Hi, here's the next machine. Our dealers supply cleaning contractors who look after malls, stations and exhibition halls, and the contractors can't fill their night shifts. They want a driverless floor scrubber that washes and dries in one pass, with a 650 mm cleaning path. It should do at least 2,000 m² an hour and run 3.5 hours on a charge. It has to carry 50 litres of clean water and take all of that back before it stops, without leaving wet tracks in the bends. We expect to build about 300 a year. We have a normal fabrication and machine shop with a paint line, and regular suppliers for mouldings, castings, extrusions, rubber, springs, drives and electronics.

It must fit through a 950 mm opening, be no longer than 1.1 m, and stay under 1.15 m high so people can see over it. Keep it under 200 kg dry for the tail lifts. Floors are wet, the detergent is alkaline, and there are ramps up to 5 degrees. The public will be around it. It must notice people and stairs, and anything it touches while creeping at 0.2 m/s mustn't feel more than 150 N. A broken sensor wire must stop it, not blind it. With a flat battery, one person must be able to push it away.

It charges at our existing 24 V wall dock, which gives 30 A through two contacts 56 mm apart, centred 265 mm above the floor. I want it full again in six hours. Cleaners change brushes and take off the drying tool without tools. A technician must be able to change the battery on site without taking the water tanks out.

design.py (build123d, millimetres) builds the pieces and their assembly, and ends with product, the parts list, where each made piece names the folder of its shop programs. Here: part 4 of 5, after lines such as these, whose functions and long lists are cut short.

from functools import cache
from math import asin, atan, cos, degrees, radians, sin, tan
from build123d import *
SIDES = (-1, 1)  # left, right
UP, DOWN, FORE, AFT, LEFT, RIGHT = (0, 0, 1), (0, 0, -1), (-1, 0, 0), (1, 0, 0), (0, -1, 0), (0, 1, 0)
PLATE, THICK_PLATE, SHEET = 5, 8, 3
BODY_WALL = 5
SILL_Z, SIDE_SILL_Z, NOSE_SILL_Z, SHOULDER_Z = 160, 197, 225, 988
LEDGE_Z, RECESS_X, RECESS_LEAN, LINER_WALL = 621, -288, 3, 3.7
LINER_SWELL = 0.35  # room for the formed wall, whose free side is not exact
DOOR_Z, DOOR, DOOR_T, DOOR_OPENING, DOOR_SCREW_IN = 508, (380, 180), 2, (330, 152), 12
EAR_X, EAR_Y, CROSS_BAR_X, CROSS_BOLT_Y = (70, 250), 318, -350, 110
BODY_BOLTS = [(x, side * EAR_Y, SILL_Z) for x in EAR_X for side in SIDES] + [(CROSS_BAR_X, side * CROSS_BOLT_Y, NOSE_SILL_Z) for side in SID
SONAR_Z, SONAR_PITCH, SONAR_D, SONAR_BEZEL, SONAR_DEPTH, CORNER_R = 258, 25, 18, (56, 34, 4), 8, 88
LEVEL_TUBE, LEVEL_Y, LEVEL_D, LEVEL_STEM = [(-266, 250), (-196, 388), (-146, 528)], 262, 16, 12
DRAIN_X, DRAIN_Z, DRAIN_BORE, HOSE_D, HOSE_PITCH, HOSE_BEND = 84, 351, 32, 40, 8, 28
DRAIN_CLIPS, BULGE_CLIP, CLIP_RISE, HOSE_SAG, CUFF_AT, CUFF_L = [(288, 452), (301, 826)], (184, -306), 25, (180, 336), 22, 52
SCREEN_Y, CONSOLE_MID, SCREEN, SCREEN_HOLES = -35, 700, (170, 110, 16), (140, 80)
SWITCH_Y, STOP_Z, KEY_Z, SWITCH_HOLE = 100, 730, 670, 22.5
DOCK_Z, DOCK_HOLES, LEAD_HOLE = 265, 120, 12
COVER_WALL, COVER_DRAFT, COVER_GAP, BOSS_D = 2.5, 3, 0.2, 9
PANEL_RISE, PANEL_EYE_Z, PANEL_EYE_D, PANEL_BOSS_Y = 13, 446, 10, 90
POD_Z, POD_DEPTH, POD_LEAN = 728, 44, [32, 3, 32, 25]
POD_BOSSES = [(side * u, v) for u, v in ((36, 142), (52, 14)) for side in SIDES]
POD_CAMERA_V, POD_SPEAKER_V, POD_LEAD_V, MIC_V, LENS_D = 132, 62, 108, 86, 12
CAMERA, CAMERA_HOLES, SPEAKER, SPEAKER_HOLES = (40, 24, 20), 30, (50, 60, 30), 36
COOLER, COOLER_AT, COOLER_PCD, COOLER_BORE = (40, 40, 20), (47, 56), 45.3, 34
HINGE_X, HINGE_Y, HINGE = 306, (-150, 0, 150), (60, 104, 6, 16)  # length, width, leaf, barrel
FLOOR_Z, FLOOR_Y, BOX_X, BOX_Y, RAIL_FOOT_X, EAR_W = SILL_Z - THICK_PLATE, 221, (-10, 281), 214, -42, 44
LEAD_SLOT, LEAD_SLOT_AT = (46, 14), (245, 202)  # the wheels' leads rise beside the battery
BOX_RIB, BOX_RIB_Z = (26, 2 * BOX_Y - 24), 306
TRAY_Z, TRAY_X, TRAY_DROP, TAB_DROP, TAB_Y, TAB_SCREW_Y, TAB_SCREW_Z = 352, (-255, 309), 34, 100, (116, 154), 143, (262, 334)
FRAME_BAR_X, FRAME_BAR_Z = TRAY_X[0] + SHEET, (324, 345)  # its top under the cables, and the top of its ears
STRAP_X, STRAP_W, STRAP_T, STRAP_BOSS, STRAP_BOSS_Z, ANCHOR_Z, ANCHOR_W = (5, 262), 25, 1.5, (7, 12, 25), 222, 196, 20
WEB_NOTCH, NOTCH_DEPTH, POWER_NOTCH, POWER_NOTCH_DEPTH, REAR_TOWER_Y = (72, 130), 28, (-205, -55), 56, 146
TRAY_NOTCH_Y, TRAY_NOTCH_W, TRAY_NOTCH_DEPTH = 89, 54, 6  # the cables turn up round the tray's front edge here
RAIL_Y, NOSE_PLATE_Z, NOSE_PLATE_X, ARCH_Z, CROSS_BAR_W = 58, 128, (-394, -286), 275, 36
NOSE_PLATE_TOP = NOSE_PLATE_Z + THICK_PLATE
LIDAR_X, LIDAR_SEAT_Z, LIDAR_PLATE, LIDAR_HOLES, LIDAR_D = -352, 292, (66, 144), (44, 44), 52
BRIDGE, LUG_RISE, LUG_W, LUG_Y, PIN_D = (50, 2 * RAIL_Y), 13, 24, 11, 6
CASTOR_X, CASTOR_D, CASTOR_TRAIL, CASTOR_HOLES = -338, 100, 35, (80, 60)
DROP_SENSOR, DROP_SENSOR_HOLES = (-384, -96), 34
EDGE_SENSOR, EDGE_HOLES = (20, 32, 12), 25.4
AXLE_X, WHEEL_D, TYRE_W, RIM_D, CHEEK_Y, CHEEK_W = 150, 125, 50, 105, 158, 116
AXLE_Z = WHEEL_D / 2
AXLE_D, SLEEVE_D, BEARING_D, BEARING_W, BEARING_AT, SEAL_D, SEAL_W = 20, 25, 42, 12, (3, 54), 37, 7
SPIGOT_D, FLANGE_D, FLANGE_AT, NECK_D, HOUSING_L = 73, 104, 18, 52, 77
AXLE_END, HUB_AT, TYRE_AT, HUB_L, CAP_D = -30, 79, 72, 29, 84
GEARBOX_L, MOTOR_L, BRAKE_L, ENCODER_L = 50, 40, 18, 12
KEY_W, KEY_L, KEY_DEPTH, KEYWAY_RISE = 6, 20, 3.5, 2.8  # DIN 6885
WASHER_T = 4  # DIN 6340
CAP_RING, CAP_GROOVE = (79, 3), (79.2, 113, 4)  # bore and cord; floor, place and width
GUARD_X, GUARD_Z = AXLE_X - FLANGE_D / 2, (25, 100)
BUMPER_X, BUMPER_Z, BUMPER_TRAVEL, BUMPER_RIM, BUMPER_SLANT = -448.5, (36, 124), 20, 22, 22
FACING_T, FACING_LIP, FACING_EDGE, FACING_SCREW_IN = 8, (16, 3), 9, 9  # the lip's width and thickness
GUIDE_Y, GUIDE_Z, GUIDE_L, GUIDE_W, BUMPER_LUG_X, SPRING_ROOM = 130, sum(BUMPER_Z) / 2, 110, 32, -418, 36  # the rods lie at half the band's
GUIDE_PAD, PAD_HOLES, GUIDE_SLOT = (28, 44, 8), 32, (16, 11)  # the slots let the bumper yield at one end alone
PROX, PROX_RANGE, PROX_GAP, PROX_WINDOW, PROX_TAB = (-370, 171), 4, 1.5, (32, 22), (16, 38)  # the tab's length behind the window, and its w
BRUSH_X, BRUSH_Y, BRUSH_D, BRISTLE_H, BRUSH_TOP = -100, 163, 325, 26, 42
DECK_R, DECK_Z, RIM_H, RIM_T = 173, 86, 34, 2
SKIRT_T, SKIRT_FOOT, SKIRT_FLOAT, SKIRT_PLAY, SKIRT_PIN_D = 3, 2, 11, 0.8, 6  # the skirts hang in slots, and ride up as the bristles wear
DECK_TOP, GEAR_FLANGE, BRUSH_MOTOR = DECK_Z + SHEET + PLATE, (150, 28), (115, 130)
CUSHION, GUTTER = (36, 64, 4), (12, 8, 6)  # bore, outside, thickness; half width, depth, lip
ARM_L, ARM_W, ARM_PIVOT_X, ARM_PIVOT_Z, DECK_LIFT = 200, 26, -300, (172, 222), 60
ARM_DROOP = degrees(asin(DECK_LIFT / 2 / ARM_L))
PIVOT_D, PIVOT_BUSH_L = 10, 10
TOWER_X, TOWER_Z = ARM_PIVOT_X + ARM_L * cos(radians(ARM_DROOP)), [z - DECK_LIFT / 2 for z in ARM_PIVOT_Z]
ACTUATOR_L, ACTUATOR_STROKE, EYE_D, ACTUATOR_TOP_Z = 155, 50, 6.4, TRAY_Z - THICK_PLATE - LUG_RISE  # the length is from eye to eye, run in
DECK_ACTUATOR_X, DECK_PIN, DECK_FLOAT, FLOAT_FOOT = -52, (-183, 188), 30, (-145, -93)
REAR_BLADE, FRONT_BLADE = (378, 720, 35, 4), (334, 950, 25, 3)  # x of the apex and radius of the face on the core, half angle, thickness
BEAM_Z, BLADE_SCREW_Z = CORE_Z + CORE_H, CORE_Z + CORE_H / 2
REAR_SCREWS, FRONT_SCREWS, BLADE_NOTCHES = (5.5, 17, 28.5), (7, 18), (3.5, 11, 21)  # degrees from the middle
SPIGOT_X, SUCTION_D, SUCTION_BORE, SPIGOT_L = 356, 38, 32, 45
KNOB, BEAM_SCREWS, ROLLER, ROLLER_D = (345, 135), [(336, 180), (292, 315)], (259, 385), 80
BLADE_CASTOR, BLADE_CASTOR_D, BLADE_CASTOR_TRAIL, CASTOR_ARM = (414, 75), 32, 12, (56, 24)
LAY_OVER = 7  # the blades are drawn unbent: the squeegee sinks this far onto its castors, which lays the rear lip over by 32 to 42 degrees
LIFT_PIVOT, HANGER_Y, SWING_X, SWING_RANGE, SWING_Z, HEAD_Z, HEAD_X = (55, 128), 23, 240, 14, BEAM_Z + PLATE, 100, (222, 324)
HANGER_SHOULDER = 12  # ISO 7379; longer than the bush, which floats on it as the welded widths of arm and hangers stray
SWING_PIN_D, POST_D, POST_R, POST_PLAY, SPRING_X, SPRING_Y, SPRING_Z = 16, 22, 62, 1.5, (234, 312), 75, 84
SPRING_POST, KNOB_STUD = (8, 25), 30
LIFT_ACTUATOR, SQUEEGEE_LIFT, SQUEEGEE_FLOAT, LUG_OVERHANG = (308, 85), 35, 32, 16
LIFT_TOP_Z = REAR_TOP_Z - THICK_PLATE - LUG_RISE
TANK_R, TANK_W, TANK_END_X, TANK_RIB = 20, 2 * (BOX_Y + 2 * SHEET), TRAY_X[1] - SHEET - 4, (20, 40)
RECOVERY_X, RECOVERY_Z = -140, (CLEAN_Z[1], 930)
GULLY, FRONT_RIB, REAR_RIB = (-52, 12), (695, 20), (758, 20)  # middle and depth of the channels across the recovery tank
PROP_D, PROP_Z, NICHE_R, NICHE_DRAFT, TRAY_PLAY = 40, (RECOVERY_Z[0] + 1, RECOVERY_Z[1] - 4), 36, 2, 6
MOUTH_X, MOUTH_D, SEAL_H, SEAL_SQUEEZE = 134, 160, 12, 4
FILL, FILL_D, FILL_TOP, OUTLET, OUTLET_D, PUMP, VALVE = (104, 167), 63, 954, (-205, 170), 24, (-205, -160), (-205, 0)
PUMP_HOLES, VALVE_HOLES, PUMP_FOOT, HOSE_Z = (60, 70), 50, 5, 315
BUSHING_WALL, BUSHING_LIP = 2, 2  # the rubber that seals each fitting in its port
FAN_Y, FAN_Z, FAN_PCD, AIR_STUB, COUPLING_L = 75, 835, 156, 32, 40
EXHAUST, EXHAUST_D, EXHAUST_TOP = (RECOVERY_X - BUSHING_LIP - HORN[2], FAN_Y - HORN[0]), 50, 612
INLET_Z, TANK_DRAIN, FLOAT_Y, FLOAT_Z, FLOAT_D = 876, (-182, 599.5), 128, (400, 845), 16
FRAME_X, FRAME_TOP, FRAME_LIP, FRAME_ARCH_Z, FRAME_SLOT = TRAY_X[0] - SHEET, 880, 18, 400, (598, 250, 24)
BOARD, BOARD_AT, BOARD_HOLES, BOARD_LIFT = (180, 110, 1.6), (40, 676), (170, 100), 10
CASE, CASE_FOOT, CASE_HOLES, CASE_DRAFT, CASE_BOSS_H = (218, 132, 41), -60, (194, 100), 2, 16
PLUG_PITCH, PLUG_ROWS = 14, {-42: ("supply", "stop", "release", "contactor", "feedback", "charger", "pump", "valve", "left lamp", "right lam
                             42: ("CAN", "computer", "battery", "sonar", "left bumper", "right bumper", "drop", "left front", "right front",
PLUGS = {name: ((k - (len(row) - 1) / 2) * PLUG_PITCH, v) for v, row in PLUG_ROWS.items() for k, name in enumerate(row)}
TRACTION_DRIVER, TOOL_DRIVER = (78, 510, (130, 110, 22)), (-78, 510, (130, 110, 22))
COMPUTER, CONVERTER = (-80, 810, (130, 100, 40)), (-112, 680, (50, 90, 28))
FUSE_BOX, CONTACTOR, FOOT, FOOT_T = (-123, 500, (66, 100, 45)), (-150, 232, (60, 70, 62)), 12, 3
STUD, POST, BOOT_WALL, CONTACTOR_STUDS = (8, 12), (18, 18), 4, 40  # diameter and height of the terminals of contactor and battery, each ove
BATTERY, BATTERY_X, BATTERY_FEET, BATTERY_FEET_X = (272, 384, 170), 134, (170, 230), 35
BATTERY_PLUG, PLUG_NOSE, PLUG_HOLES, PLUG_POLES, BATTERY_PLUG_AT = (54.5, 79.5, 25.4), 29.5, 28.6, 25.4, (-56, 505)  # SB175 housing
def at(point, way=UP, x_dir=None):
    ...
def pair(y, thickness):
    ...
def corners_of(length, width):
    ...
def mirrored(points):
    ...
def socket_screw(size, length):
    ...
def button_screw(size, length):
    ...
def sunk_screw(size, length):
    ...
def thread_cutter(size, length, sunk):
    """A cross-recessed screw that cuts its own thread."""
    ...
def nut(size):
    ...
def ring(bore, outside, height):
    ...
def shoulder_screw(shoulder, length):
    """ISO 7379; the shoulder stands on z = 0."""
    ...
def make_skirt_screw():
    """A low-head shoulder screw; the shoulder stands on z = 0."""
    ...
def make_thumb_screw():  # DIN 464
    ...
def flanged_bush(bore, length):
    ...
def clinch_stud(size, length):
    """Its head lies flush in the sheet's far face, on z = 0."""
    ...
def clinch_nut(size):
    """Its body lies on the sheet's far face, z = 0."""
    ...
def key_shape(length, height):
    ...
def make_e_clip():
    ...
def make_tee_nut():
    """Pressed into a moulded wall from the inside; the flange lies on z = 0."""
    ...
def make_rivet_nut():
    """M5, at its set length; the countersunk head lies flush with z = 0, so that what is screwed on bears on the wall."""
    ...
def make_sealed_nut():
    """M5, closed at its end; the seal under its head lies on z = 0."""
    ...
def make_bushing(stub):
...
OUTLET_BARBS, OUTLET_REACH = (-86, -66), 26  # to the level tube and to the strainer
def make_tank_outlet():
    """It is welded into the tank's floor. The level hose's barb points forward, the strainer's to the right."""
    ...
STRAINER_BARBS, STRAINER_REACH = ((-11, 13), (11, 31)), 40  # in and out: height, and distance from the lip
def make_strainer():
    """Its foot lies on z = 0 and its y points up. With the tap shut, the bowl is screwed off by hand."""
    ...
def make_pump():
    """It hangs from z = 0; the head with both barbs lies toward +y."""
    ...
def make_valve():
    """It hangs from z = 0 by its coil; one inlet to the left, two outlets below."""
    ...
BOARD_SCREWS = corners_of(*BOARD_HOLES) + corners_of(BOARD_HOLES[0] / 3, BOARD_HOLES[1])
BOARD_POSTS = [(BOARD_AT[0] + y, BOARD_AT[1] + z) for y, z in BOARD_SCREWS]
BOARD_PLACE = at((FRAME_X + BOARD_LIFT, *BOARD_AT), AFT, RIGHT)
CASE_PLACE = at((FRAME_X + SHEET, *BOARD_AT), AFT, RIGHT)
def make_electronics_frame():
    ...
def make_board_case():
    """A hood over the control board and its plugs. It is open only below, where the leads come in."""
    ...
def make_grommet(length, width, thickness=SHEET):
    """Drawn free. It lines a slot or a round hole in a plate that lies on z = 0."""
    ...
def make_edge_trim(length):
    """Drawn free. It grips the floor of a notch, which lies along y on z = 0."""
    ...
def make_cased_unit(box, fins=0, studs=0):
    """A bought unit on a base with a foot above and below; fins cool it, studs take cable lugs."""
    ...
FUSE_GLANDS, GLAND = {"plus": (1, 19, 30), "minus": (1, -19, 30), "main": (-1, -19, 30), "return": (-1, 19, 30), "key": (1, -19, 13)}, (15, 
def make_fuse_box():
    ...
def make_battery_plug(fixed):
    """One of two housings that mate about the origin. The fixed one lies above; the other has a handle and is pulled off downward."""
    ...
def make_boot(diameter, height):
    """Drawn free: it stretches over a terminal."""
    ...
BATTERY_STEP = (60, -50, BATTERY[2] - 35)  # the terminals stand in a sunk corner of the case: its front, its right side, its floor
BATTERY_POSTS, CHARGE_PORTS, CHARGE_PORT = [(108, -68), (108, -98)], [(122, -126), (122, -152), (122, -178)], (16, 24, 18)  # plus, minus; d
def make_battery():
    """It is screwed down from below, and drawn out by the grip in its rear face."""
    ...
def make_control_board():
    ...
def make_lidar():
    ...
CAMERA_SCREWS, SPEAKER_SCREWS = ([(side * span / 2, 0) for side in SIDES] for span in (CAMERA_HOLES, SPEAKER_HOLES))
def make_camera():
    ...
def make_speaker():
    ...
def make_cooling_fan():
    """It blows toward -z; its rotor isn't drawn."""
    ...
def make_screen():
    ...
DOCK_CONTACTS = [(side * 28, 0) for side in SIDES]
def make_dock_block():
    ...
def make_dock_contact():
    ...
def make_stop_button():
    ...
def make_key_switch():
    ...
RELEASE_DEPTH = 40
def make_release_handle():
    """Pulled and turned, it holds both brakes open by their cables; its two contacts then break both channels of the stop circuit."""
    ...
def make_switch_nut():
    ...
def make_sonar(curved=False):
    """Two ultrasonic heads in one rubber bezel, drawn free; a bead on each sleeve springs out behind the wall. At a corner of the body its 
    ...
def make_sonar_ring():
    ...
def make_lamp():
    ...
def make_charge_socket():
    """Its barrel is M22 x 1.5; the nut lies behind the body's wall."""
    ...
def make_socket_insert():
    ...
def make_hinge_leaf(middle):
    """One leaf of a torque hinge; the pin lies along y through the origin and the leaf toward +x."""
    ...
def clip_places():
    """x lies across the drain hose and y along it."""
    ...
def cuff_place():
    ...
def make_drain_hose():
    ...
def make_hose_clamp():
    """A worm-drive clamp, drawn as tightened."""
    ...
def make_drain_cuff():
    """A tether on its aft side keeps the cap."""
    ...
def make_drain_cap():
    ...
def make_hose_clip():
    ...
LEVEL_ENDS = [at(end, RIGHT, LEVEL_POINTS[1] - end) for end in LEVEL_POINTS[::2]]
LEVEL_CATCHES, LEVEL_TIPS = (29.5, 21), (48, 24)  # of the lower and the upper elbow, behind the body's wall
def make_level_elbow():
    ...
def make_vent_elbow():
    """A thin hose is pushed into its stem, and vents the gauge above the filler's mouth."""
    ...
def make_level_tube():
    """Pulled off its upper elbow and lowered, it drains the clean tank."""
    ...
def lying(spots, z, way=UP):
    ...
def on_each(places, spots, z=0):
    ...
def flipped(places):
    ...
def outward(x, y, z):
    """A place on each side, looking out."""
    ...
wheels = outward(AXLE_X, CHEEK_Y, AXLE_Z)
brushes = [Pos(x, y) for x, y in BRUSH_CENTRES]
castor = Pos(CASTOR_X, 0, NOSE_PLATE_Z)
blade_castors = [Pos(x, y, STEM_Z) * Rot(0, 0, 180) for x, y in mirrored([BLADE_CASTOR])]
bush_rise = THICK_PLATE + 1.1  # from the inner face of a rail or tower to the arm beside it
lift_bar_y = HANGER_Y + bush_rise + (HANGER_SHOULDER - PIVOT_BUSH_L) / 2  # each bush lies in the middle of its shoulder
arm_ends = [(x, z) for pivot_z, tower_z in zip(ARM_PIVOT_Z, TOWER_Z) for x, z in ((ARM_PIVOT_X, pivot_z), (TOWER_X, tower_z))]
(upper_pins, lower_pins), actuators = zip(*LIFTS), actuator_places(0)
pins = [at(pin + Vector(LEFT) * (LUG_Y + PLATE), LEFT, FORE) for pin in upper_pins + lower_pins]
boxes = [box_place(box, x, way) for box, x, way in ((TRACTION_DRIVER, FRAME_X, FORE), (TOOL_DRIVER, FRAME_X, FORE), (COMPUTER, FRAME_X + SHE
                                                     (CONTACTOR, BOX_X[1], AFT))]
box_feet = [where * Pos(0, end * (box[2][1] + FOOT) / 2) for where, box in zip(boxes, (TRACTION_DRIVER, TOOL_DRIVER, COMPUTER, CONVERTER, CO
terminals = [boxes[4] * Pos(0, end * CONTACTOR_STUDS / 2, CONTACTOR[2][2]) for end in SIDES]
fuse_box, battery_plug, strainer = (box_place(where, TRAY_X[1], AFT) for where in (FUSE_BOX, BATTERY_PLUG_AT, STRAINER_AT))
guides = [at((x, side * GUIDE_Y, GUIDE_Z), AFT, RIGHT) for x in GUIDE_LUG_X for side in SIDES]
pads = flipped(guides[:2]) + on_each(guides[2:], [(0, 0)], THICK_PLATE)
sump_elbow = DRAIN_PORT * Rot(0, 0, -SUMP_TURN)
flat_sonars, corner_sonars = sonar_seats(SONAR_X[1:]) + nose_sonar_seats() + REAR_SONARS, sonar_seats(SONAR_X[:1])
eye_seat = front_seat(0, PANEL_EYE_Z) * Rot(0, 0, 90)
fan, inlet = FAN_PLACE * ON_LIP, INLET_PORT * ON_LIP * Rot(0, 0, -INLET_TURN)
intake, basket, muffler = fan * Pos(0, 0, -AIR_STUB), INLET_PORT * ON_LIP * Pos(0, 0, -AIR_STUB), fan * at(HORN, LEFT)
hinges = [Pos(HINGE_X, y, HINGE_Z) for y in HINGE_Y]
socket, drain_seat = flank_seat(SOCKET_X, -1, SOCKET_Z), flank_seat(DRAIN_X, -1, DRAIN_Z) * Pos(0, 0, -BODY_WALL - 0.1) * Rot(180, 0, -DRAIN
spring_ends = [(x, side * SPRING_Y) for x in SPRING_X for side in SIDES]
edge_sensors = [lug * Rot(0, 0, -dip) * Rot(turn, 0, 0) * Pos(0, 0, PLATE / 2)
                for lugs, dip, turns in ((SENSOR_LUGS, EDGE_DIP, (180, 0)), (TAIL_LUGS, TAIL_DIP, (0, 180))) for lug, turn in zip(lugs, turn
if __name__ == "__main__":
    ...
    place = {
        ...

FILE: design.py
        "Pivot bush": flipped([p for x, z in arm_ends for p in outward(x, RAIL_Y + bush_rise, z)] + outward(LIFT_PIVOT[0], lift_bar_y, LIFT_PIVOT[1])),
        "Pivot screw": [p for x, z in arm_ends for p in outward(x, RAIL_Y + THICK_PLATE, z)],
        "Long pivot screw": outward(LIFT_PIVOT[0], HANGER_Y + THICK_PLATE, LIFT_PIVOT[1]),
        "Guide screw": [at((BUMPER_LUG_X, side * GUIDE_Y, GUIDE_Z), AFT) for side in SIDES],
        "Pad screw": on_each(pads, PAD_SCREWS, GUIDE_PAD[2]),
        "Bumper switch": lying(mirrored([PROX]), NOSE_PLATE_TOP),
        "Facing screw": lying(FACING_SCREWS, BUMPER_Z[1] + FACING_LIP[1]),
        "Edge sensor": edge_sensors,
        "Edge screw": on_each(edge_sensors, EDGE_SCREWS, EDGE_SENSOR[2]),
        "Skirt screw": on_each([skirt * screw for skirt in SKIRT_PLACES for screw in rim_screws()], [(0, 0)], -SKIRT_IN - SKIRT_T),
        "Motor bolt": lying(MOTOR_BOLTS, DECK_Z, DOWN),
        "Nozzle": lying(NOZZLES, DECK_Z + SHEET),
        "Nozzle nut": lying(NOZZLES, DECK_Z, DOWN),
        "Actuator pin": pins,
        "Swing bush": [Pos(SWING_X, 0, HEAD_Z - 1), at((SWING_X, 0, SWING_Z + 1), DOWN)],
        "Swing screw": lying([(SWING_X, 0)], HEAD_Z, DOWN),
        "Swing nut": lying([(SWING_X, 0)], HEAD_Z + THICK_PLATE),
        "Spring post": lying(spring_ends[:2], HEAD_Z, DOWN) + lying(spring_ends[2:], SWING_Z + THICK_PLATE),
        "Blade screw": blade_screws(REAR_BLADE, REAR_SCREWS, REAR_BLADE[3] + STRAP_T) + blade_screws(FRONT_BLADE, FRONT_SCREWS, FRONT_BLADE[3] + STRAP_T) + lying(mirrored(BEAM_SCREWS), SWING_Z),
        "Guard roller": lying(mirrored([ROLLER]), SWING_Z),
        "Roller screw": lying(mirrored([ROLLER]), BEAM_Z),
        "Stem nut": lying(mirrored([BLADE_CASTOR]), SWING_Z + THICK_PLATE),
        "Star knob": lying(mirrored([KNOB]), SWING_Z + THICK_PLATE),
        "Battery screw": lying(BATTERY_SCREWS, FLOOR_Z, DOWN),
        "Battery boot": lying([(BATTERY_X + x, y) for x, y in BATTERY_POSTS], SILL_Z + BATTERY_STEP[2]),
        "Terminal boot": terminals,
        "Lip stud": [at((TRAY_X[1] - SHEET, y, z), AFT) for y, z in LIP_STUDS],
        "Lip nut": [at((TRAY_X[1] + FOOT_T, y, z), AFT) for y, z in LIP_STUDS],
        "Box screw": on_each(box_feet, [(0, 0)], FOOT_T) + lying(DROP_SENSOR_SCREWS, NOSE_PLATE_TOP + 4),
        "Box nut": flipped(on_each(box_feet, [(0, 0)], -SHEET)),

        "Edge trim": lying([(BOX_X[0] + SHEET / 2, side * sum(WEB_NOTCH) / 2) for side in SIDES] + [(BOX_X[1] - SHEET / 2, (REAR_TOWER_Y + BOX_Y) / 2)], TRAY_Z - NOTCH_DEPTH)
                     + [at((TRAY_X[0] + 2 * SHEET + TRAY_NOTCH_DEPTH, side * TRAY_NOTCH_Y, TRAY_Z + SHEET / 2), FORE, UP) for side in SIDES],
        "Long edge trim": lying([(BOX_X[1] - SHEET / 2, sum(POWER_NOTCH) / 2)], TRAY_Z - POWER_NOTCH_DEPTH),
        "Pump stud": lying(PUMP_STUDS + VALVE_STUDS, TRAY_TOP, DOWN),
        "Pump nut": lying(PUMP_STUDS + VALVE_STUDS, TRAY_Z - PUMP_FOOT, DOWN),
        "Frame screw": [at((FRAME_X, y, z), FORE) for y, z in FRAME_SCREWS],
        "Plate screw": [at((BOX_X[1], y, z), AFT) for y, z in PLATE_SCREWS],
        "Plate nut": [at((BOX_X[1] - 2 * SHEET, y, z), FORE) for y, z in PLATE_SCREWS],
        "Floor grommet": lying(LEAD_SLOTS, FLOOR_Z),
        "Strap screw": lying(DRAW_SCREWS, STRAP_BOSS_Z + STRAP_BOSS[2]),
        "Case screw": flipped(on_each([CASE_PLACE], corners_of(*CASE_HOLES), -SHEET)),
        "Standoff": [at((FRAME_X, y, z), AFT) for y, z in BOARD_POSTS],
        "Board screw": on_each([BOARD_PLACE], BOARD_SCREWS, BOARD[2]),
        "Fan screw": on_each([fan], FAN_SCREWS, 3),
        "Fan nut": on_each([FAN_PLACE], FAN_SCREWS),
        "Coupling": [intake, basket, muffler],
        "Float bushing": FLOAT_PORTS,
        "Drain bushing": [drain_seat],
        "Air bushing": [INLET_PORT, FAN_PLACE],
        "Float switch": [port * ON_LIP for port in FLOAT_PORTS],
        "Sensor screw": lying([(LIDAR_X + x, y) for x, y in corners_of(*LIDAR_HOLES)], LIDAR_SEAT_Z, DOWN) + on_each([eye_seat], CAMERA_SCREWS)
        + flipped(on_each([POD_PLACE * Pos(0, POD_CAMERA_V)], CAMERA_SCREWS, -LINER_WALL) + on_each([POD_PLACE * Pos(0, POD_SPEAKER_V)], SPEAKER_SCREWS, -LINER_WALL)
                  + on_each([SCREEN_PLACE], corners_of(*SCREEN_HOLES), -BODY_WALL)) + on_each([REAR_EYE], CAMERA_SCREWS),
        "Pod screw": flipped(on_each([POD_PLACE], POD_BOSSES, -LINER_WALL) + on_each([POD_PLACE * cooler for cooler in COOLERS], COOLER_SCREWS, -LINER_WALL)),
        "Lamp": [POD_SEAT * lamp for lamp in lamp_seats()],
        "Panel screw": flipped(on_each(BROW_SCREWS, [(0, 0)], -LINER_WALL) + on_each([DOCK_PLACE], [(side * DOCK_HOLES / 2, 0) for side in SIDES], -BODY_WALL)),
        "Door screw": on_each([door_place() * screw for screw in DOOR_SCREWS], [(0, 0)], DOOR_T),
        "Brow nut": on_each(BROW_SCREWS, [(0, 0)], COVER_WALL + LINER_SWELL + 0.1),
        "Cover screw": cover_screws(),
        "Clip screw": on_each(clip_places(), [(0, 0)], CLIP_RISE - HOSE_D / 2 - 0.5),
        "Hose clip": clip_places(),
        "Switch nut": flipped(on_each([STOP_PLACE, KEY_PLACE, socket, RELEASE_PLACE], [(0, 0)], -BODY_WALL)),
        "Tee nut": [Pos(x, y, z + BODY_WALL) for x, y, z in BODY_BOLTS],
        "Body bolt": [at((x, y, z - THICK_PLATE), DOWN) for x, y, z in BODY_BOLTS],
        "Rivet nut": HINGE_SCREWS[0] + body_nuts(),
        "Hinge screw": on_each(HINGE_SCREWS[0] + HINGE_SCREWS[1], [(0, 0)], HINGE[2]),
    }

    def placed(piece, places):
        return [spot * piece for spot in (place[places] if isinstance(places, str) else places)]

    def along(z):
        """On both axles."""
        return on_each(wheels, [(0, 0)], z)

    assembly = Compound(children=[
        # chassis
        Pos(0, 0, FLOOR_Z) * make_floor_plate(),  # Floor plate-1
        Location() * make_battery_box(),  # Battery box-1
        Pos(BOX_X[0], 0, BOX_RIB_Z) * make_box_rib(),  # Box rib-1
        Location(Plane.YZ.offset(BOX_X[1] - SHEET)) * make_rear_plate(),  # Rear plate-1
        *placed(make_rail(), pair(RAIL_Y, THICK_PLATE)),  # Rail
        Pos(0, 0, NOSE_PLATE_Z) * make_nose_plate(),  # Nose plate-1
        Pos(CROSS_BAR_X, 0, NOSE_SILL_Z - THICK_PLATE) * make_cross_bar(),  # Cross bar-1
        Pos(LIDAR_X, 0, LIDAR_SEAT_Z) * make_lidar_plate(),  # Lidar plate-1
        *placed(make_cheek(), [Pos(AXLE_X, 0, AXLE_Z) * p for p in pair(CHEEK_Y, THICK_PLATE)]),  # Cheek
        *placed(make_gusset(), [Pos(0, side * (CHEEK_Y + THICK_PLATE), FLOOR_Z) * across(AXLE_X + end * (FLANGE_D / 2 - 1) - PLATE / 2, side, PLATE) for side in SIDES for end in SIDES]),  # Gusset
        *placed(make_hanger(), [Pos(LIFT_PIVOT[0], 0, LIFT_PIVOT[1]) * p * Rot(0, 0, 180) for p in pair(HANGER_Y, THICK_PLATE)]),  # Hanger
        *placed(make_bridge(), [Pos(DECK_ACTUATOR_X, 0, ACTUATOR_TOP_Z + LUG_RISE), Pos(BOX_X[1] + BRIDGE[0] / 2, LIFT_ACTUATOR[1], LIFT_TOP_Z + LUG_RISE)]),  # Bridge
        *placed(make_lug(), [Pos(pin) * p * Rot(0, 0, 180) for pin in upper_pins for p in pair(LUG_Y, PLATE)]),  # Lug
        *placed(make_guide_lug(), guides),  # Guide lug
        Location(Plane.YZ.offset(FRAME_BAR_X)) * make_frame_bar(),  # Frame bar-1
        *placed(make_strap_anchor(), [at((x, y, ANCHOR_Z), UP, (0, y, 0)) for x, y in DRAW_SCREWS]),  # Strap anchor
        *placed(make_sensor_lug(), SENSOR_LUGS),  # Sensor lug
        *placed(make_tail_lug(), TAIL_LUGS),  # Tail lug
        at((GUARD_X, 0, sum(GUARD_Z) / 2), AFT, RIGHT) * make_splash_guard(),  # Splash guard-1
        *placed(make_edge_trim(WEB_NOTCH[1] - WEB_NOTCH[0] - 12), "Edge trim"),  # Edge trim
        *placed(make_edge_trim(POWER_NOTCH[1] - POWER_NOTCH[0] - 12), "Long edge trim"),  # Long edge trim
        *placed(make_grommet(*LEAD_SLOT, THICK_PLATE), "Floor grommet"),  # Floor grommet
        *placed(button_screw(5, 10), "Plate screw"),  # Plate screw
        *placed(clinch_nut(5), "Plate nut"),  # Plate nut
        # wheels
        *placed(make_bearing_housing(), wheels),  # Bearing housing
        *placed(make_bearing_ring(True), [wheel * Pos(0, 0, z) for wheel in wheels for z in BEARING_AT]),  # Bearing outer ring
        *placed(make_bearing_ring(False), [wheel * Pos(0, 0, z) for wheel in wheels for z in BEARING_AT]),  # Bearing inner ring
        *placed(make_axle(), wheels),  # Axle
        *placed(make_inner_spacer(), along(BEARING_AT[0] + BEARING_W)),  # Inner spacer
        *placed(make_outer_spacer(), along(BEARING_AT[0] + BEARING_W)),  # Outer spacer
        *placed(make_seal_sleeve(), along(SLEEVE_AT)),  # Seal sleeve
        *placed(make_shaft_seal(), along(SLEEVE_AT + 2)),  # Shaft seal
        *placed(make_wheel_gearbox(), wheels),  # Wheel gearbox
        *placed(make_wheel_output(), wheels),  # Wheel gearbox output
        *placed(make_wheel_motor(), along(-GEARBOX_L)),  # Wheel motor
        *placed(make_wheel_brake(), along(-GEARBOX_L - MOTOR_L)),  # Wheel brake
        *placed(make_wheel_encoder(), along(-GEARBOX_L - MOTOR_L - BRAKE_L)),  # Wheel encoder
        *placed(socket_screw(5, 30), "Gearbox screw"),  # Gearbox screw
        *placed(socket_screw(6, 20), "Housing screw"),  # Housing screw
        *placed(key_shape(KEY_L, KEY_W), "Key"),  # Key
        *placed(make_wheel_hub(), wheels),  # Wheel hub
        *placed(make_tyre(), along(TYRE_AT)),  # Tyre
        *placed(ring(8.4, 23, WASHER_T), "Shaft washer"),  # Shaft washer
        *placed(socket_screw(8, 20), "Shaft screw"),  # Shaft screw
        *placed(make_hub_cap(), "Hub cap"),  # Hub cap
        *placed(make_cap_ring(), along(CAP_GROOVE[1] + CAP_GROOVE[2] / 2)),  # Cap ring
        castor * make_castor_plate(),  # Castor plate-1
        castor * make_castor_fork(),  # Castor fork-1
        at((CASTOR_X - CASTOR_TRAIL, 0, CASTOR_D / 2), RIGHT) * make_castor_wheel(),  # Castor wheel-1
        *placed(socket_screw(8, 25), "Castor bolt"),  # Castor bolt
        *placed(nut(8), "Castor nut"),  # Castor nut
        # bumper
        Location() * make_bumper_band(),  # Bumper band-1
        Pos(0, 0, BUMPER_Z[1] - SHEET) * make_bumper_flange(),  # Bumper flange-1
        *placed(make_bumper_lug(), [at((BUMPER_LUG_X, side * GUIDE_Y, GUIDE_Z), FORE, RIGHT) for side in SIDES]),  # Bumper lug
        Location() * make_bumper_facing(),  # Bumper facing-1
        *placed(button_screw(4, 8), "Facing screw"),  # Facing screw
        *placed(shoulder_screw(10, GUIDE_L), "Guide screw"),  # Guide screw
        *placed(make_spring(*BUMPER_SPRING), "Guide screw"),  # Bumper spring
        *placed(make_guide_pad(), pads),  # Guide pad
        *placed(button_screw(4, 16), "Pad screw"),  # Pad screw
        *placed(make_proximity_switch(), "Bumper switch"),  # Bumper switch
        Pos(*DROP_SENSOR, NOSE_PLATE_TOP) * make_drop_sensor(),  # Drop sensor-1
        *placed(make_edge_sensor(), "Edge sensor"),  # Edge sensor
        *placed(socket_screw(3, 16), "Edge screw"),  # Edge screw
        # brush deck
        Pos(0, 0, DECK_Z) * make_deck_plate(),  # Deck plate-1
        Pos(0, 0, DECK_Z + SHEET) * make_motor_plate(),  # Motor plate-1
        *placed(make_deck_rim(), RIM_PLACES),  # Deck rim
        Pos(SKIRT_PLACES[0].position) * make_skirt(-1),  # Left skirt-1
        SKIRT_PLACES[1] * make_skirt(1),  # Right skirt-1
        *placed(make_skirt_strap(), SKIRT_PLACES),  # Skirt strap
        *placed(make_skirt_screw(), "Skirt screw"),  # Skirt screw
        *placed(make_tower(), [Pos(TOWER_X, 0, TOWER_Z[1]) * p for p in pair(RAIL_Y, THICK_PLATE)]),  # Tower
        *placed(make_float_lug(), [Pos(lower_pins[0]) * p for p in pair(LUG_Y, PLATE)]),  # Float lug
        *placed(make_deck_arm(), [Pos(ARM_PIVOT_X, 0, z) * p * Rot(0, 0, -ARM_DROOP) for z in ARM_PIVOT_Z for p in pair(RAIL_Y + bush_rise, THICK_PLATE)]),  # Deck arm
        *placed(flanged_bush(PIVOT_D, PIVOT_BUSH_L), "Pivot bush"),  # Pivot bush
        *placed(shoulder_screw(PIVOT_D, PIVOT_BUSH_L), "Pivot screw"),  # Pivot screw
        *placed(make_brush_gearbox(), on_each(brushes, [(0, 0)], DECK_TOP)),  # Brush gearbox
        *placed(make_brush_motor(), on_each(brushes, [(0, 0)], DECK_TOP + GEAR_FLANGE[1])),  # Brush motor
        *placed(make_brush_shaft(), brushes),  # Brush shaft
        *placed(socket_screw(8, 20), "Motor bolt"),  # Motor bolt
        *placed(make_brush_boss(), brushes),  # Brush boss
        *placed(make_drive_plate(), [brush * Pos(0, 0, BRUSH_TOP + PLATE / 2) * Rot(turn, 0, 0) for brush, turn in zip(brushes, (180, 0))]),  # Drive plate
        *placed(ring(*CUSHION), lying(BRUSH_CENTRES, BRUSH_TOP, DOWN)),  # Brush cushion
        *placed(make_brush(), brushes),  # Brush
        *placed(make_nozzle(), "Nozzle"),  # Nozzle
        *placed(nut(10), "Nozzle nut"),  # Nozzle nut
        *placed(make_actuator_case(), actuators),  # Actuator case
        *placed(make_actuator_rod(), actuator_places(1)),  # Actuator rod
        *placed(make_actuator_pin(), "Actuator pin"),  # Actuator pin
        *placed(make_e_clip(), on_each(pins, [(0, 0)], -PIN_GRIP - 0.8)),  # Pin clip
        # squeegee
        *placed(make_lift_bar(), pair(lift_bar_y, THICK_PLATE)),  # Lift bar
        *placed(shoulder_screw(PIVOT_D, HANGER_SHOULDER), "Long pivot screw"),  # Long pivot screw
        Pos(0, 0, HEAD_Z) * make_head_plate(),  # Head plate-1
        *placed(make_arm_lug(), [Pos(lower_pins[1]) * p for p in pair(LUG_Y, PLATE)]),  # Arm lug
        Pos(POST_X, 0, SWING_Z + 1) * make_stop_post(),  # Stop post-1
        Pos(0, 0, SWING_Z) * make_swing_plate(),  # Swing plate-1
        Pos(SWING_X, 0) * make_swing_boss(),  # Swing boss-1
        *placed(flanged_bush(SWING_PIN_D, 12), "Swing bush"),  # Swing bush
        *placed(shoulder_screw(SWING_PIN_D, HEAD_Z - SWING_Z), "Swing screw"),  # Swing screw
        *placed(nut(12), "Swing nut"),  # Swing nut
        *placed(shoulder_screw(*SPRING_POST), "Spring post"),  # Spring post
        *placed(make_spring(*SWING_SPRING), [at((x - SPRING_POST[0] / 2, y, SPRING_Z), AFT) for x, y in spring_ends[:2]]),  # Swing spring
        Location() * make_squeegee_core(),  # Squeegee core-1
        Pos(0, 0, BEAM_Z) * make_squeegee_beam(),  # Squeegee beam-1
        Pos(SPIGOT_X, 0, SWING_Z) * make_spigot(),  # Spigot-1
        *placed(make_castor_arm(), [Pos(x, y, SWING_Z) * Rot(0, 0, -90) for x, y in mirrored([BLADE_CASTOR])]),  # Castor arm
        Location() * make_rear_blade(),  # Rear blade-1
        Location() * make_front_blade(),  # Front blade-1
        Location() * make_rear_strap(),  # Rear strap-1
        Location() * make_front_strap(),  # Front strap-1
        *placed(button_screw(5, 16), "Blade screw"),  # Blade screw
        *placed(make_guard_roller(), "Guard roller"),  # Guard roller
        *placed(shoulder_screw(10, 20), "Roller screw"),  # Roller screw
        *placed(make_blade_castor_stem(), blade_castors),  # Blade castor stem
        *placed(make_blade_castor_fork(), blade_castors),  # Blade castor fork
        *placed(make_blade_castor_wheel(), [at((x + BLADE_CASTOR_TRAIL, y, LAY_OVER + BLADE_CASTOR_D / 2), RIGHT) for x, y in mirrored([BLADE_CASTOR])]),  # Blade castor wheel
        *placed(nut(10), "Stem nut"),  # Stem nut
        *placed(make_star_knob(), "Star knob"),  # Star knob
        # battery and electronics
        Pos(BATTERY_X, 0, SILL_Z) * make_battery(),  # Battery-1
        *placed(socket_screw(6, 20), "Battery screw"),  # Battery screw
        Location() * make_electronics_frame(),  # Electronics frame-1
        *placed(socket_screw(6, 16), "Frame screw"),  # Frame screw
        at((FRAME_X, 0, FRAME_SLOT[0]), AFT, RIGHT) * make_grommet(*FRAME_SLOT[1:]),  # Slot grommet-1
        at((FRAME_X, 0, POD_Z + POD_LEAD_V), AFT, RIGHT) * make_grommet(FRAME_SLOT[2], FRAME_SLOT[2]),  # Grommet-1
        boxes[0] * make_cased_unit(TRACTION_DRIVER, fins=12),  # Traction driver-1
        boxes[1] * make_cased_unit(TOOL_DRIVER, fins=12),  # Tool driver-1
        boxes[2] * make_cased_unit(COMPUTER, fins=12),  # Computer-1
        boxes[3] * make_cased_unit(CONVERTER, fins=4),  # Converter-1
        fuse_box * make_fuse_box(),  # Fuse box-1
        boxes[4] * make_cased_unit(CONTACTOR, studs=CONTACTOR_STUDS),  # Contactor-1
        battery_plug * make_battery_plug(True),  # Battery socket-1
        battery_plug * make_battery_plug(False),  # Battery plug-1
        *placed(clinch_stud(4, 12), "Lip stud"),  # Lip stud
        *placed(nut(4), "Lip nut"),  # Lip nut
        *placed(make_boot(*STUD), "Terminal boot"),  # Terminal boot
        *placed(make_boot(*POST), "Battery boot"),  # Battery boot
        *placed(button_screw(4, 8), "Box screw"),  # Box screw
        *placed(clinch_nut(4), "Box nut"),  # Box nut
        *placed(ring(3, 4.2, BOARD_LIFT), "Standoff"),  # Standoff
        BOARD_PLACE * make_control_board(),  # Control board-1
        *placed(button_screw(3, 6), "Board screw"),  # Board screw
        CASE_PLACE * make_board_case(),  # Board case-1
        *placed(thread_cutter(4.2, 16, False), "Case screw"),  # Case screw
        Pos(LIDAR_X, 0, LIDAR_SEAT_Z + PLATE) * make_lidar(),  # Lidar-1
        # tanks and water
        Location() * make_tray(),  # Tray-1
        strainer * make_strainer(),  # Strainer-1
        Pos(*PUMP, TRAY_Z) * make_pump(),  # Pump-1
        Pos(*VALVE, TRAY_Z) * make_valve(),  # Valve-1
        *placed(clinch_stud(5, 16), "Pump stud"),  # Pump stud
        *placed(nut(5), "Pump nut"),  # Pump nut
        Location() * make_clean_tank(),  # Clean tank-1
        Pos(*FILL, FILL_TOP - FILL_L) * make_fill_pipe(),  # Fill pipe-1
        Pos(*FILL, FILL_TOP - 17) * make_fill_cap(),  # Fill cap-1
        Pos(*EXHAUST, TRAY_Z) * make_exhaust_pipe(),  # Exhaust pipe-1

        Pos(*OUTLET, TRAY_TOP) * make_tank_outlet(),  # Tank outlet-1
        Location() * make_recovery_tank(),  # Recovery tank-1
        Pos(GULLY[0], 0, PROP_Z[0]) * make_tank_prop(),  # Tank prop-1
        *placed(make_tank_strap(), [Pos(x, 0) for x in STRAP_X]),  # Tank strap
        *placed(make_strap_boss(), lying(DRAW_SCREWS, STRAP_BOSS_Z)),  # Strap boss
        *placed(socket_screw(6, 60), "Strap screw"),  # Strap screw
        *placed(make_bushing(FLOAT_D), "Float bushing"),  # Float bushing
        *placed(make_bushing(DRAIN_BORE), "Drain bushing"),  # Drain bushing
        *placed(make_bushing(SUCTION_D), "Air bushing"),  # Air bushing
        *placed(make_float_switch(), "Float switch"),  # Float switch
        Pos(MOUTH_X, 0, RECOVERY_Z[1]) * make_mouth_seal(),  # Mouth seal-1
        at((MOUTH_X, 0, RECOVERY_Z[1] + SEAL_H - SEAL_SQUEEZE), DOWN) * make_mouth_cover(),  # Mouth cover-1
        fan * make_fan(),  # Suction fan-1
        *placed(make_sealed_nut(), "Fan nut"),  # Fan nut
        *placed(button_screw(5, 20), "Fan screw"),  # Fan screw
        *placed(make_coupling(), "Coupling"),  # Coupling
        muffler * make_muffler(),  # Muffler-1
        intake * make_float_cage(),  # Float cage-1
        intake * Pos(0, SEAT_RISE - CAGE_H + 1 + BALL_D / 2, CAGE_AT) * make_float_ball(),  # Float ball-1
        inlet * make_inlet_elbow(),  # Inlet elbow-1
        basket * make_debris_basket(),  # Debris basket-1
        sump_elbow * make_sump_elbow(),  # Sump elbow-1
        drain_seat * ON_LIP * make_drain_elbow(),  # Drain elbow-1
        # body
        Location() * make_body(),  # Body-1
        WINDOW * make_liner(),  # Recess liner-1
        *placed(make_tee_nut(), "Tee nut"),  # Tee nut
        *placed(socket_screw(8, 20), "Body bolt"),  # Body bolt
        door_place() * make_service_door(),  # Service door-1
        *placed(make_thumb_screw(), "Door screw"),  # Door screw
        Location() * make_hatch_well(),  # Hatch well-1
        Location() * make_well_seal(),  # Well seal-1
        BAY_PLACE * make_bay_seal(),  # Bay seal-1
        BAY_PLACE * Pos(0, 0, BAY_COVER_Z) * make_bay_cover(),  # Bay cover-1
        POD_SEAT * make_pod(),  # Pod-1
        *placed(thread_cutter(4.2, 16, False), "Pod screw"),  # Pod screw
        *placed(make_lamp(), "Lamp"),  # Lamp
        *placed(make_camera(), [POD_SEAT * Pos(0, POD_CAMERA_V), *on_each([eye_seat, REAR_EYE], [(0, 0)], -BODY_WALL - CAMERA[2] - 0.1)]),  # Camera
        POD_SEAT * Pos(0, POD_SPEAKER_V) * make_speaker(),  # Speaker-1
        *placed(make_cooling_fan(), [POD_SEAT * cooler for cooler in COOLERS]),  # Cooling fan
        *placed(button_screw(4, 12), "Sensor screw"),  # Sensor screw
        Location() * make_brow(),  # Brow-1
        *placed(button_screw(5, 14), "Panel screw"),  # Panel screw
        *placed(nut(5), "Brow nut"),  # Brow nut
        Location() * make_panel(),  # Front panel-1
        Location() * make_nose(),  # Nose-1
        *placed(thread_cutter(4, 14, True), "Cover screw"),  # Cover screw
        *placed(make_sonar(), flat_sonars),  # Sonar
        *placed(make_sonar(curved=True), corner_sonars),  # Corner sonar
        *placed(make_sonar_ring(), on_each(flat_sonars + corner_sonars, SONAR_EYES, SONAR_BEZEL[2])),  # Sonar ring
        socket * make_charge_socket(),  # Charge socket-1
        socket * make_socket_insert(),  # Socket insert-1
        SCREEN_PLACE * make_screen(),  # Screen-1
        STOP_PLACE * make_stop_button(),  # Stop button-1
        KEY_PLACE * make_key_switch(),  # Key switch-1
        RELEASE_PLACE * make_release_handle(),  # Release handle-1
        *placed(make_switch_nut(), "Switch nut"),  # Switch nut
        DOCK_PLACE * make_dock_block(),  # Dock block-1
        *placed(make_dock_contact(), on_each([DOCK_PLACE], DOCK_CONTACTS)),  # Dock contact
        *placed(make_hose_clip(), "Hose clip"),  # Hose clip
        *placed(sunk_screw(5, 20), "Clip screw"),  # Clip screw
        Location() * make_drain_hose(),  # Drain hose-1
        flank_seat(DRAIN_X, -1, DRAIN_Z) * Pos(0, 0, 2) * Rot(0, 0, 90) * make_hose_clamp(),  # Hose clamp-1
        cuff_place() * make_drain_cuff(),  # Drain cuff-1
        cuff_place() * Pos(0, 0, CUFF_L - 5) * make_drain_cap(),  # Drain cap-1
        LEVEL_ENDS[0] * make_level_elbow(),  # Level elbow-1
        LEVEL_ENDS[1] * make_vent_elbow(),  # Vent elbow-1
        Location() * make_level_tube(),  # Level tube-1
        Location() * make_lid(),  # Lid-1
        *placed(make_hinge_leaf(False), hinges),  # Hinge body leaf
        *placed(make_hinge_leaf(True), [hinge * Rot(0, 0, 180) for hinge in hinges]),  # Hinge lid leaf
        *placed(make_rivet_nut(), "Rivet nut"),  # Rivet nut
        *placed(sunk_screw(5, 20), "Hinge screw"),  # Hinge screw
    ])

    # ============================================================ cables and hoses
    def lead(d, finish, *points):
        """A cable round the corners of a course; a corner lies on the frame unless it names another body."""
        bodies = [p[0] if isinstance(tuple(p)[0], str) else "frame" for p in points]
        course = [Vector(tuple(p)[-3:]) for p in points]
        legs = [b - a for a, b in zip(course, course[1:])]
        wanted = [0] + [3.3 * d * tan(radians(a.get_angle(b) / 2)) for a, b in zip(legs, legs[1:])] + [0]
        through = []
        for k, leg in enumerate(legs):
            way, share = leg.normalized(), min(1, leg.length / max(wanted[k] + wanted[k + 1], 1e-6))
            ends = [(bodies[k], course[k] + way * wanted[k] * share), (bodies[k + 1], course[k + 1] - way * wanted[k + 1] * share)]
            through += [[body, [round(v, 1) for v in point], [round(v, 3) for v in way]] for body, point in ends[:1 + ((ends[1][1] - ends[0][1]).length > 3)]]
        return {"d": d, "finish": finish, "through": through}

    def point_of(where, x, y, z):
        return (where * Pos(x, y, z)).position

    def lane(x, y, to_y, z):
        """From the rear bay through both notches of the battery box, and on under the tray."""
        return [(x, y, z), (BATTERY_X + 50, y, z), (BATTERY_X - 70, to_y, z)]

    def to_driver(y, z, to_y):
        x, (_, middle, size) = FRAME_X - 13, TOOL_DRIVER
        return [(x, y, z), (x, y, z + 50), (x, to_y, middle - size[1] / 2 - 32), (x, to_y, middle - size[1] / 2)]

    def to_slot(y, z, to_y):
        """Up in front of the drivers and through the frame's slot."""
        x = FRAME_X - 28
        return [(x, y, z), (x, y, max(z, FRAME_ARCH_Z) + 30), (x, to_y, FRAME_SLOT[0] - 40), (x, to_y, FRAME_SLOT[0])]

    def plug(name, height=0):
        return point_of(BOARD_PLACE, *PLUGS[name], BOARD[2] + height)

    def from_slot(name):
        """Up under the board's case to a plug."""
        height, end = 25 if PLUGS[name][1] > 0 or name == "supply" else 15, plug(name)  # the supply's plug is the tallest
        slot_y = end.Y + PLUG_PITCH / 2 * (PLUGS[name][1] > 0) * (1 if end.Y < BOARD_AT[0] else -1)
        return [(end.X + height, slot_y, FRAME_SLOT[0]), plug(name, height), end]

    def to_board(y, z, name):
        return [*to_slot(y, z, from_slot(name)[0][1]), *from_slot(name)]

    def up_to_computer(k):
        """Beside the board's case, in front of the converter."""
        x, y, foot = FRAME_X + 38, COMPUTER[0] + 4 - 7 * k, COMPUTER[1] - COMPUTER[2][1] / 2
        return [(x, y, FRAME_SLOT[0]), (x, y, foot - 30), (x - 6, y, foot)]

    def to_computer(y, z, k):
        return [*to_slot(y, z, up_to_computer(k)[0][1]), *up_to_computer(k)]

    def beside_battery(side, along, to_y, z):
        """Up through a slot in the floor plate, then forward over the battery."""
        x, y = LEAD_SLOT_AT[0] + along, side * LEAD_SLOT_AT[1]
        return [(x, y, FLOOR_Z - 28), (x, y, z), (BATTERY_X - 70, to_y, z)]

    def from_wheel(side, k):
        """Motor, brake or encoder: up under the floor plate, and aft round the cheek."""
        y, radius = [(CHEEK_Y - GEARBOX_L - MOTOR_L / 2, 35), (CHEEK_Y - GEARBOX_L - MOTOR_L - 12, 30), (CHEEK_Y - GEARBOX_L - MOTOR_L - BRAKE_L - 4, 22)][k]
        return [(AXLE_X, side * y, AXLE_Z + radius), (AXLE_X, side * y, FLOOR_Z - 9), (AXLE_X + 84 + 9 * k, side * (138 - 6 * k), FLOOR_Z - 20)]

    def gland(name, out=0):
        end, u, depth = FUSE_GLANDS[name]
        return point_of(fuse_box, u, end * (FUSE_BOX[2][1] / 2 + GLAND[1] + out), depth)

    def pole(side, end, out=0):
        return point_of(battery_plug, side * PLUG_POLES / 2, end * (BATTERY_PLUG[1] - PLUG_NOSE / 2 + out), BATTERY_PLUG[2] / 2)

    def strainer_barb(k, out=0):
        return point_of(strainer, STRAINER_REACH + out, *STRAINER_BARBS[k])

    def sonar_end(seat_place, eye_x):
        return [point_of(seat_place, eye_x, 0, -SONAR_DEPTH), point_of(seat_place, eye_x, 0, -SONAR_DEPTH - 24)]

    RED, BLACK, GREY, CLEAR = "red plastic", "black plastic", "grey plastic", "white plastic"
    HIGH, LOW = TRAY_Z - 7, TRAY_Z - 17  # the two layers of the lanes
    BOOT_R, POST_BOOT_R, POST_Z = STUD[0] / 2 + BOOT_WALL, POST[0] / 2 + BOOT_WALL, SILL_Z + BATTERY_STEP[2] + 11
    SIDE_Y = TANK_W / 2 + 13  # the hoses pass outside the straps
    contactor_in, contactor_out = (point_of(terminal, 0, 0, 8) for terminal in terminals)
    posts = [Vector(BATTERY_X + x + POST_BOOT_R, y, POST_Z) for x, y in BATTERY_POSTS]
    dock_port, socket_port, data_port = (Vector(BATTERY_X + x + CHARGE_PORT[0] / 2, y, POST_Z) for x, y in CHARGE_PORTS)
    cables = [
        *[lead(9, finish, post, (pole(side, -1).X, post.Y, POST_Z), pole(side, -1, 50), pole(side, -1)) for post, side, finish in zip(posts, (1, -1), (RED, BLACK))],
        *[lead(9, finish, pole(side, 1), pole(side, 1, rise), gland(name, rise + 8), gland(name)) for name, side, rise, finish in (("plus", 1, 30, RED), ("minus", -1, 44, BLACK))],
        lead(9, RED, gland("main"), gland("main", 50), (contactor_in.X, -108, 300), (contactor_in.X, -108, contactor_in.Z), contactor_in + (0, BOOT_R, 0)),
        lead(9, RED, contactor_out + (0, 0, BOOT_R), *lane(contactor_out.X, contactor_out.Y, -106, HIGH), *to_driver(-106, HIGH, -124)),
        lead(9, BLACK, gland("return"), *lane(gland("return").X, gland("return").Y, -95, HIGH), *to_driver(-95, HIGH, -108)),
        *[lead(d, finish, point_of(boxes[1], -TOOL_DRIVER[2][0] / 2, v, 9), point_of(boxes[0], TRACTION_DRIVER[2][0] / 2, v, 9)) for d, finish, v in ((7, RED, -30), (7, BLACK, -16), (4, GREY, 30))],
        *[lead(6, finish, point_of(socket, 6 * k, 0, -26), point_of(socket, 6 * k, 0, -62), (300 + 6 * k, -235, 286), (324 + 6 * k, -200, POST_Z), (324 + 6 * k, socket_port.Y + 6 * k, POST_Z),
               socket_port + (0, 6 * k, 0)) for k, finish in ((-1, BLACK), (1, RED))],
        lead(3, GREY, point_of(socket, 0, 0, -26), point_of(socket, 0, 0, -62), (298, -226, 300), *lane(298, -190, -77, HIGH), *to_board(-77, HIGH, "charger")),
        lead(4, GREY, data_port, data_port + (28, 0, 0), *lane(data_port.X + 28, data_port.Y, -106, LOW), *to_board(-106, LOW, "battery")),
        *[lead(6, finish, point_of(DOCK_PLACE, 0, 4 * k, 0), point_of(DOCK_PLACE, 0, 4 * k, -25), (388, -45, 274 + 4 * k), (380, dock_port.Y + 6 * k, POST_Z + 4 * k), (325, dock_port.Y + 6 * k, POST_Z), dock_port + (0, 6 * k, 0))
          for k, finish in ((-1, BLACK), (1, RED))],
        lead(5, RED, gland("key"), gland("key", 70), (313, -40, 640), (313, SWITCH_Y - 5, KEY_Z), point_of(KEY_PLACE, -5, 0, -47)),
        lead(5, RED, point_of(KEY_PLACE, 5, 0, -47), (326, SWITCH_Y + 5, KEY_Z), (314, -10, 625), (313, -20, 410), (313, -58, 380), *lane(314, -62, -84, HIGH), *to_slot(-84, HIGH, -116),
             (FRAME_X + 20, -116, FRAME_SLOT[0]), point_of(boxes[3], -8, -CONVERTER[2][1] / 2, 17)),
        lead(5, BLACK, point_of(boxes[1], 28, TOOL_DRIVER[2][1] / 2, 14), point_of(boxes[1], 28, FRAME_SLOT[0] - TOOL_DRIVER[1], 14), (FRAME_X + 20, TOOL_DRIVER[0] - 28, FRAME_SLOT[0]),
             point_of(boxes[3], 6, -CONVERTER[2][1] / 2, 17)),
        lead(5, BLACK, point_of(boxes[3], 0, CONVERTER[2][1] / 2, 14), point_of(boxes[2], CONVERTER[0] - COMPUTER[0], -COMPUTER[2][1] / 2, 14)),
        lead(4, RED, *[point_of(boxes[3], 18, -CONVERTER[2][1] / 2 - out, 22) for out in (0, 32)], from_slot("supply")[0] + Vector(0, 0, 5), *from_slot("supply")[1:]),
        *[lead(4, GREY, *[point_of(boxes[4], CONTACTOR[2][0] / 2 + out, v, 20) for out in (0, 37)], *lane(301, -83, y, z), *to_board(y, z, name))
          for v, y, z, name in ((20, -77, LOW, "contactor"), (10, -80, LOW + 5, "feedback"))],
        lead(4, RED, *[point_of(RELEASE_PLACE, 0, 5, -RELEASE_DEPTH - out) for out in (0, 14)], *lane(360, -99, -112, LOW), *to_board(-112, LOW, "release")),
        lead(4, RED, point_of(STOP_PLACE, 0, 0, -47), (342, SWITCH_Y, STOP_Z), (356, 175, 600), *lane(356, 175, 76, HIGH), *to_board(76, HIGH, "stop")),
        lead(6, GREY, point_of(SCREEN_PLACE, 0, 0, 0), (386, SCREEN_Y, CONSOLE_MID), (382, 60, 560), (352, 164, 450), *lane(352, 164, 98, LOW), *to_computer(98, LOW, 1)),
        *[lead(4, GREY, (TANK_END_X + BUSHING_LIP + 16, FLOAT_Y, z), (331, FLOAT_Y, z), *lane(331, y, to_y, LOW), *to_board(to_y, LOW, name))
          for z, y, to_y, name in zip(FLOAT_Z, (151, 157), (84, 90), ("clean", "recovery"))],
        lead(5, BLACK, ("squeegee actuator", *point_of(actuators[1], -38, -19, -90)), (LIFT_ACTUATOR[0] + 38, 165, LIFT_TOP_Z - 90), (325, 176, 290), *lane(325, 176, 83, HIGH), *to_driver(83, HIGH, -22)),
        lead(5, BLACK, *[("deck actuator", *point_of(actuators[0], -38, out, -90)) for out in (19, 40)], *to_driver(-40, 240, -32)),
        lead(10, BLACK, *[point_of(boxes[1], 34, 15, TOOL_DRIVER[2][2] + out) for out in (0, 35)], (-315, -112, FRAME_SLOT[0]), (-190, -112, FRAME_SLOT[0]), (-180, FAN_Y - 20, 680),
             point_of(fan, 0, -70, 70), point_of(fan, 0, -46, 70)),
        lead(4, BLACK, (PUMP[0] - 23, PUMP[1] - 20, HOSE_Z), (FRAME_X - 34, PUMP[1] - 20, HOSE_Z), *to_board(-98, HOSE_Z, "pump")),
        lead(4, BLACK, (VALVE[0] - 16, 8, LOW + 3), *to_board(8, LOW + 3, "valve")),
        lead(4, GREY, (DROP_SENSOR[0] + 14, DROP_SENSOR[1], NOSE_PLATE_TOP + 9), (-335, DROP_SENSOR[1], NOSE_PLATE_TOP + 9), (-318, -96, 190), *to_board(-92, 262, "drop")),
        lead(5, GREY, (LIDAR_X + 29, -10, 320), *to_computer(-10, 320, 2)),
        lead(4, GREY, point_of(eye_seat, 0, 0, -BODY_WALL - CAMERA[2]), *to_computer(0, PANEL_EYE_Z - 8, 3)),
        lead(4, GREY, *from_slot("computer")[::-1], *up_to_computer(0)),
        *[lead(4, GREY, *[(FRAME_X - 9, from_slot(name)[0][1], z) for z in (driver[1] + driver[2][1] / 2, FRAME_SLOT[0])], *from_slot(name))
          for name, driver in (("CAN", TOOL_DRIVER), ("drivers", TRACTION_DRIVER))],
        *[lead(3, GREY, point_of(POD_PLACE, 0, v, 10), point_of(POD_PLACE, 0, POD_LEAD_V + shift, 10), point_of(POD_PLACE, 0, POD_LEAD_V + shift, -out), point_of(boxes[2], COMPUTER[2][0] / 2, 24 + shift, out - 22))
          for v, shift, out in ((POD_CAMERA_V - CAMERA[1] / 2, 2, 40), (POD_SPEAKER_V + SPEAKER[1] / 2, -4, 50))],
        lead(2, RED, point_of(POD_PLACE, 3, POD_SPEAKER_V + SPEAKER[1] / 2, 15), point_of(POD_PLACE, 3, POD_LEAD_V - 6, 15), point_of(POD_PLACE, 3, POD_LEAD_V - 6, -56), point_of(boxes[2], COMPUTER[2][0] / 2, 16, 34)),
        lead(3.5, BLACK, *[point_of(POD_PLACE * COOLERS[k], 0, -COOLER[1] / 2 - out, 10) for k, out in ((1, 0), (1, 10), (0, 10), (0, 0))]),
        lead(3.5, BLACK, *[point_of(POD_PLACE * COOLERS[0], 10, COOLER[1] / 2 + out, 16) for out in (0, 20)], *[point_of(POD_PLACE, -4, POD_LEAD_V + 4, depth) for depth in (16, -62)],
             point_of(boxes[2], COMPUTER[2][0] / 2, 10, 30)),
        lead(4, GREY, *[point_of(REAR_EYE, side, 0, -BODY_WALL - CAMERA[2] / 2) for side in (CAMERA[0] / 2, 58)], *lane(368, 171, 105, LOW), *to_computer(105, LOW, 4)),
        # hoses
        lead(44, BLACK, ("squeegee", SPIGOT_X, 0, SWING_Z + SPIGOT_L), ("squeegee", SPIGOT_X, 0, 170), (SPIGOT_X - 4, 0, 400), (SPIGOT_X + 4, 0, 550),
             point_of(inlet, 205, 0, INLET_REACH), point_of(inlet, INLET_DROP, 0, INLET_REACH)),
        lead(37, BLACK, *[point_of(sump_elbow, drop, 0, SUMP_REACH) for drop in (DRAIN_DROP, 150)], (322, -240, 366), *[point_of(drain_seat * ON_LIP, drop, 0, DRAIN_REACH) for drop in (100, DRAIN_DROP)]),
        lead(12, CLEAR, *[(OUTLET[0], y, TRAY_TOP + OUTLET_BARBS[1]) for y in (OUTLET[1] + OUTLET_REACH, SIDE_Y)], (-100, SIDE_Y, TRAY_TOP + OUTLET_BARBS[1]), (20, SIDE_Y, 338), (325, SIDE_Y, 338),
             strainer_barb(0, 108), strainer_barb(0)),
        lead(12, CLEAR, strainer_barb(1), strainer_barb(1, 124), (312, SIDE_Y + 2, 440), (305, SIDE_Y, 353), (0, SIDE_Y, 353), (-120, SIDE_Y, 306), (-178, SIDE_Y, 306), (-178, 130, HOSE_Z), (OUTLET[0], 90, HOSE_Z),
             (OUTLET[0], 48, HOSE_Z), (OUTLET[0] - 33, 0, HOSE_Z - 5), (PUMP[0], -48, HOSE_Z - 7), (PUMP[0], PUMP[1] + 58, HOSE_Z - 8)),
        lead(12, CLEAR, (PUMP[0], PUMP[1] + 58, HOSE_Z + 8), (VALVE[0], -34, HOSE_Z + 8)),
        lead(14, CLEAR, *[(x, OUTLET[1], TRAY_TOP + OUTLET_BARBS[0]) for x in (OUTLET[0] - OUTLET_REACH, LEVEL_TUBE[0][0])], *[point_of(LEVEL_ENDS[0], 0, 0, -LEVEL_TIPS[0] - out) for out in (4, 0)]),
        lead(4, CLEAR, *[point_of(LEVEL_ENDS[1], 0, 0, -LEVEL_TIPS[1] - out) for out in (0, 14)], (FILL[0], 238, 660), (FILL[0] + 50, 226, FILL_TOP + 6)),
    ]
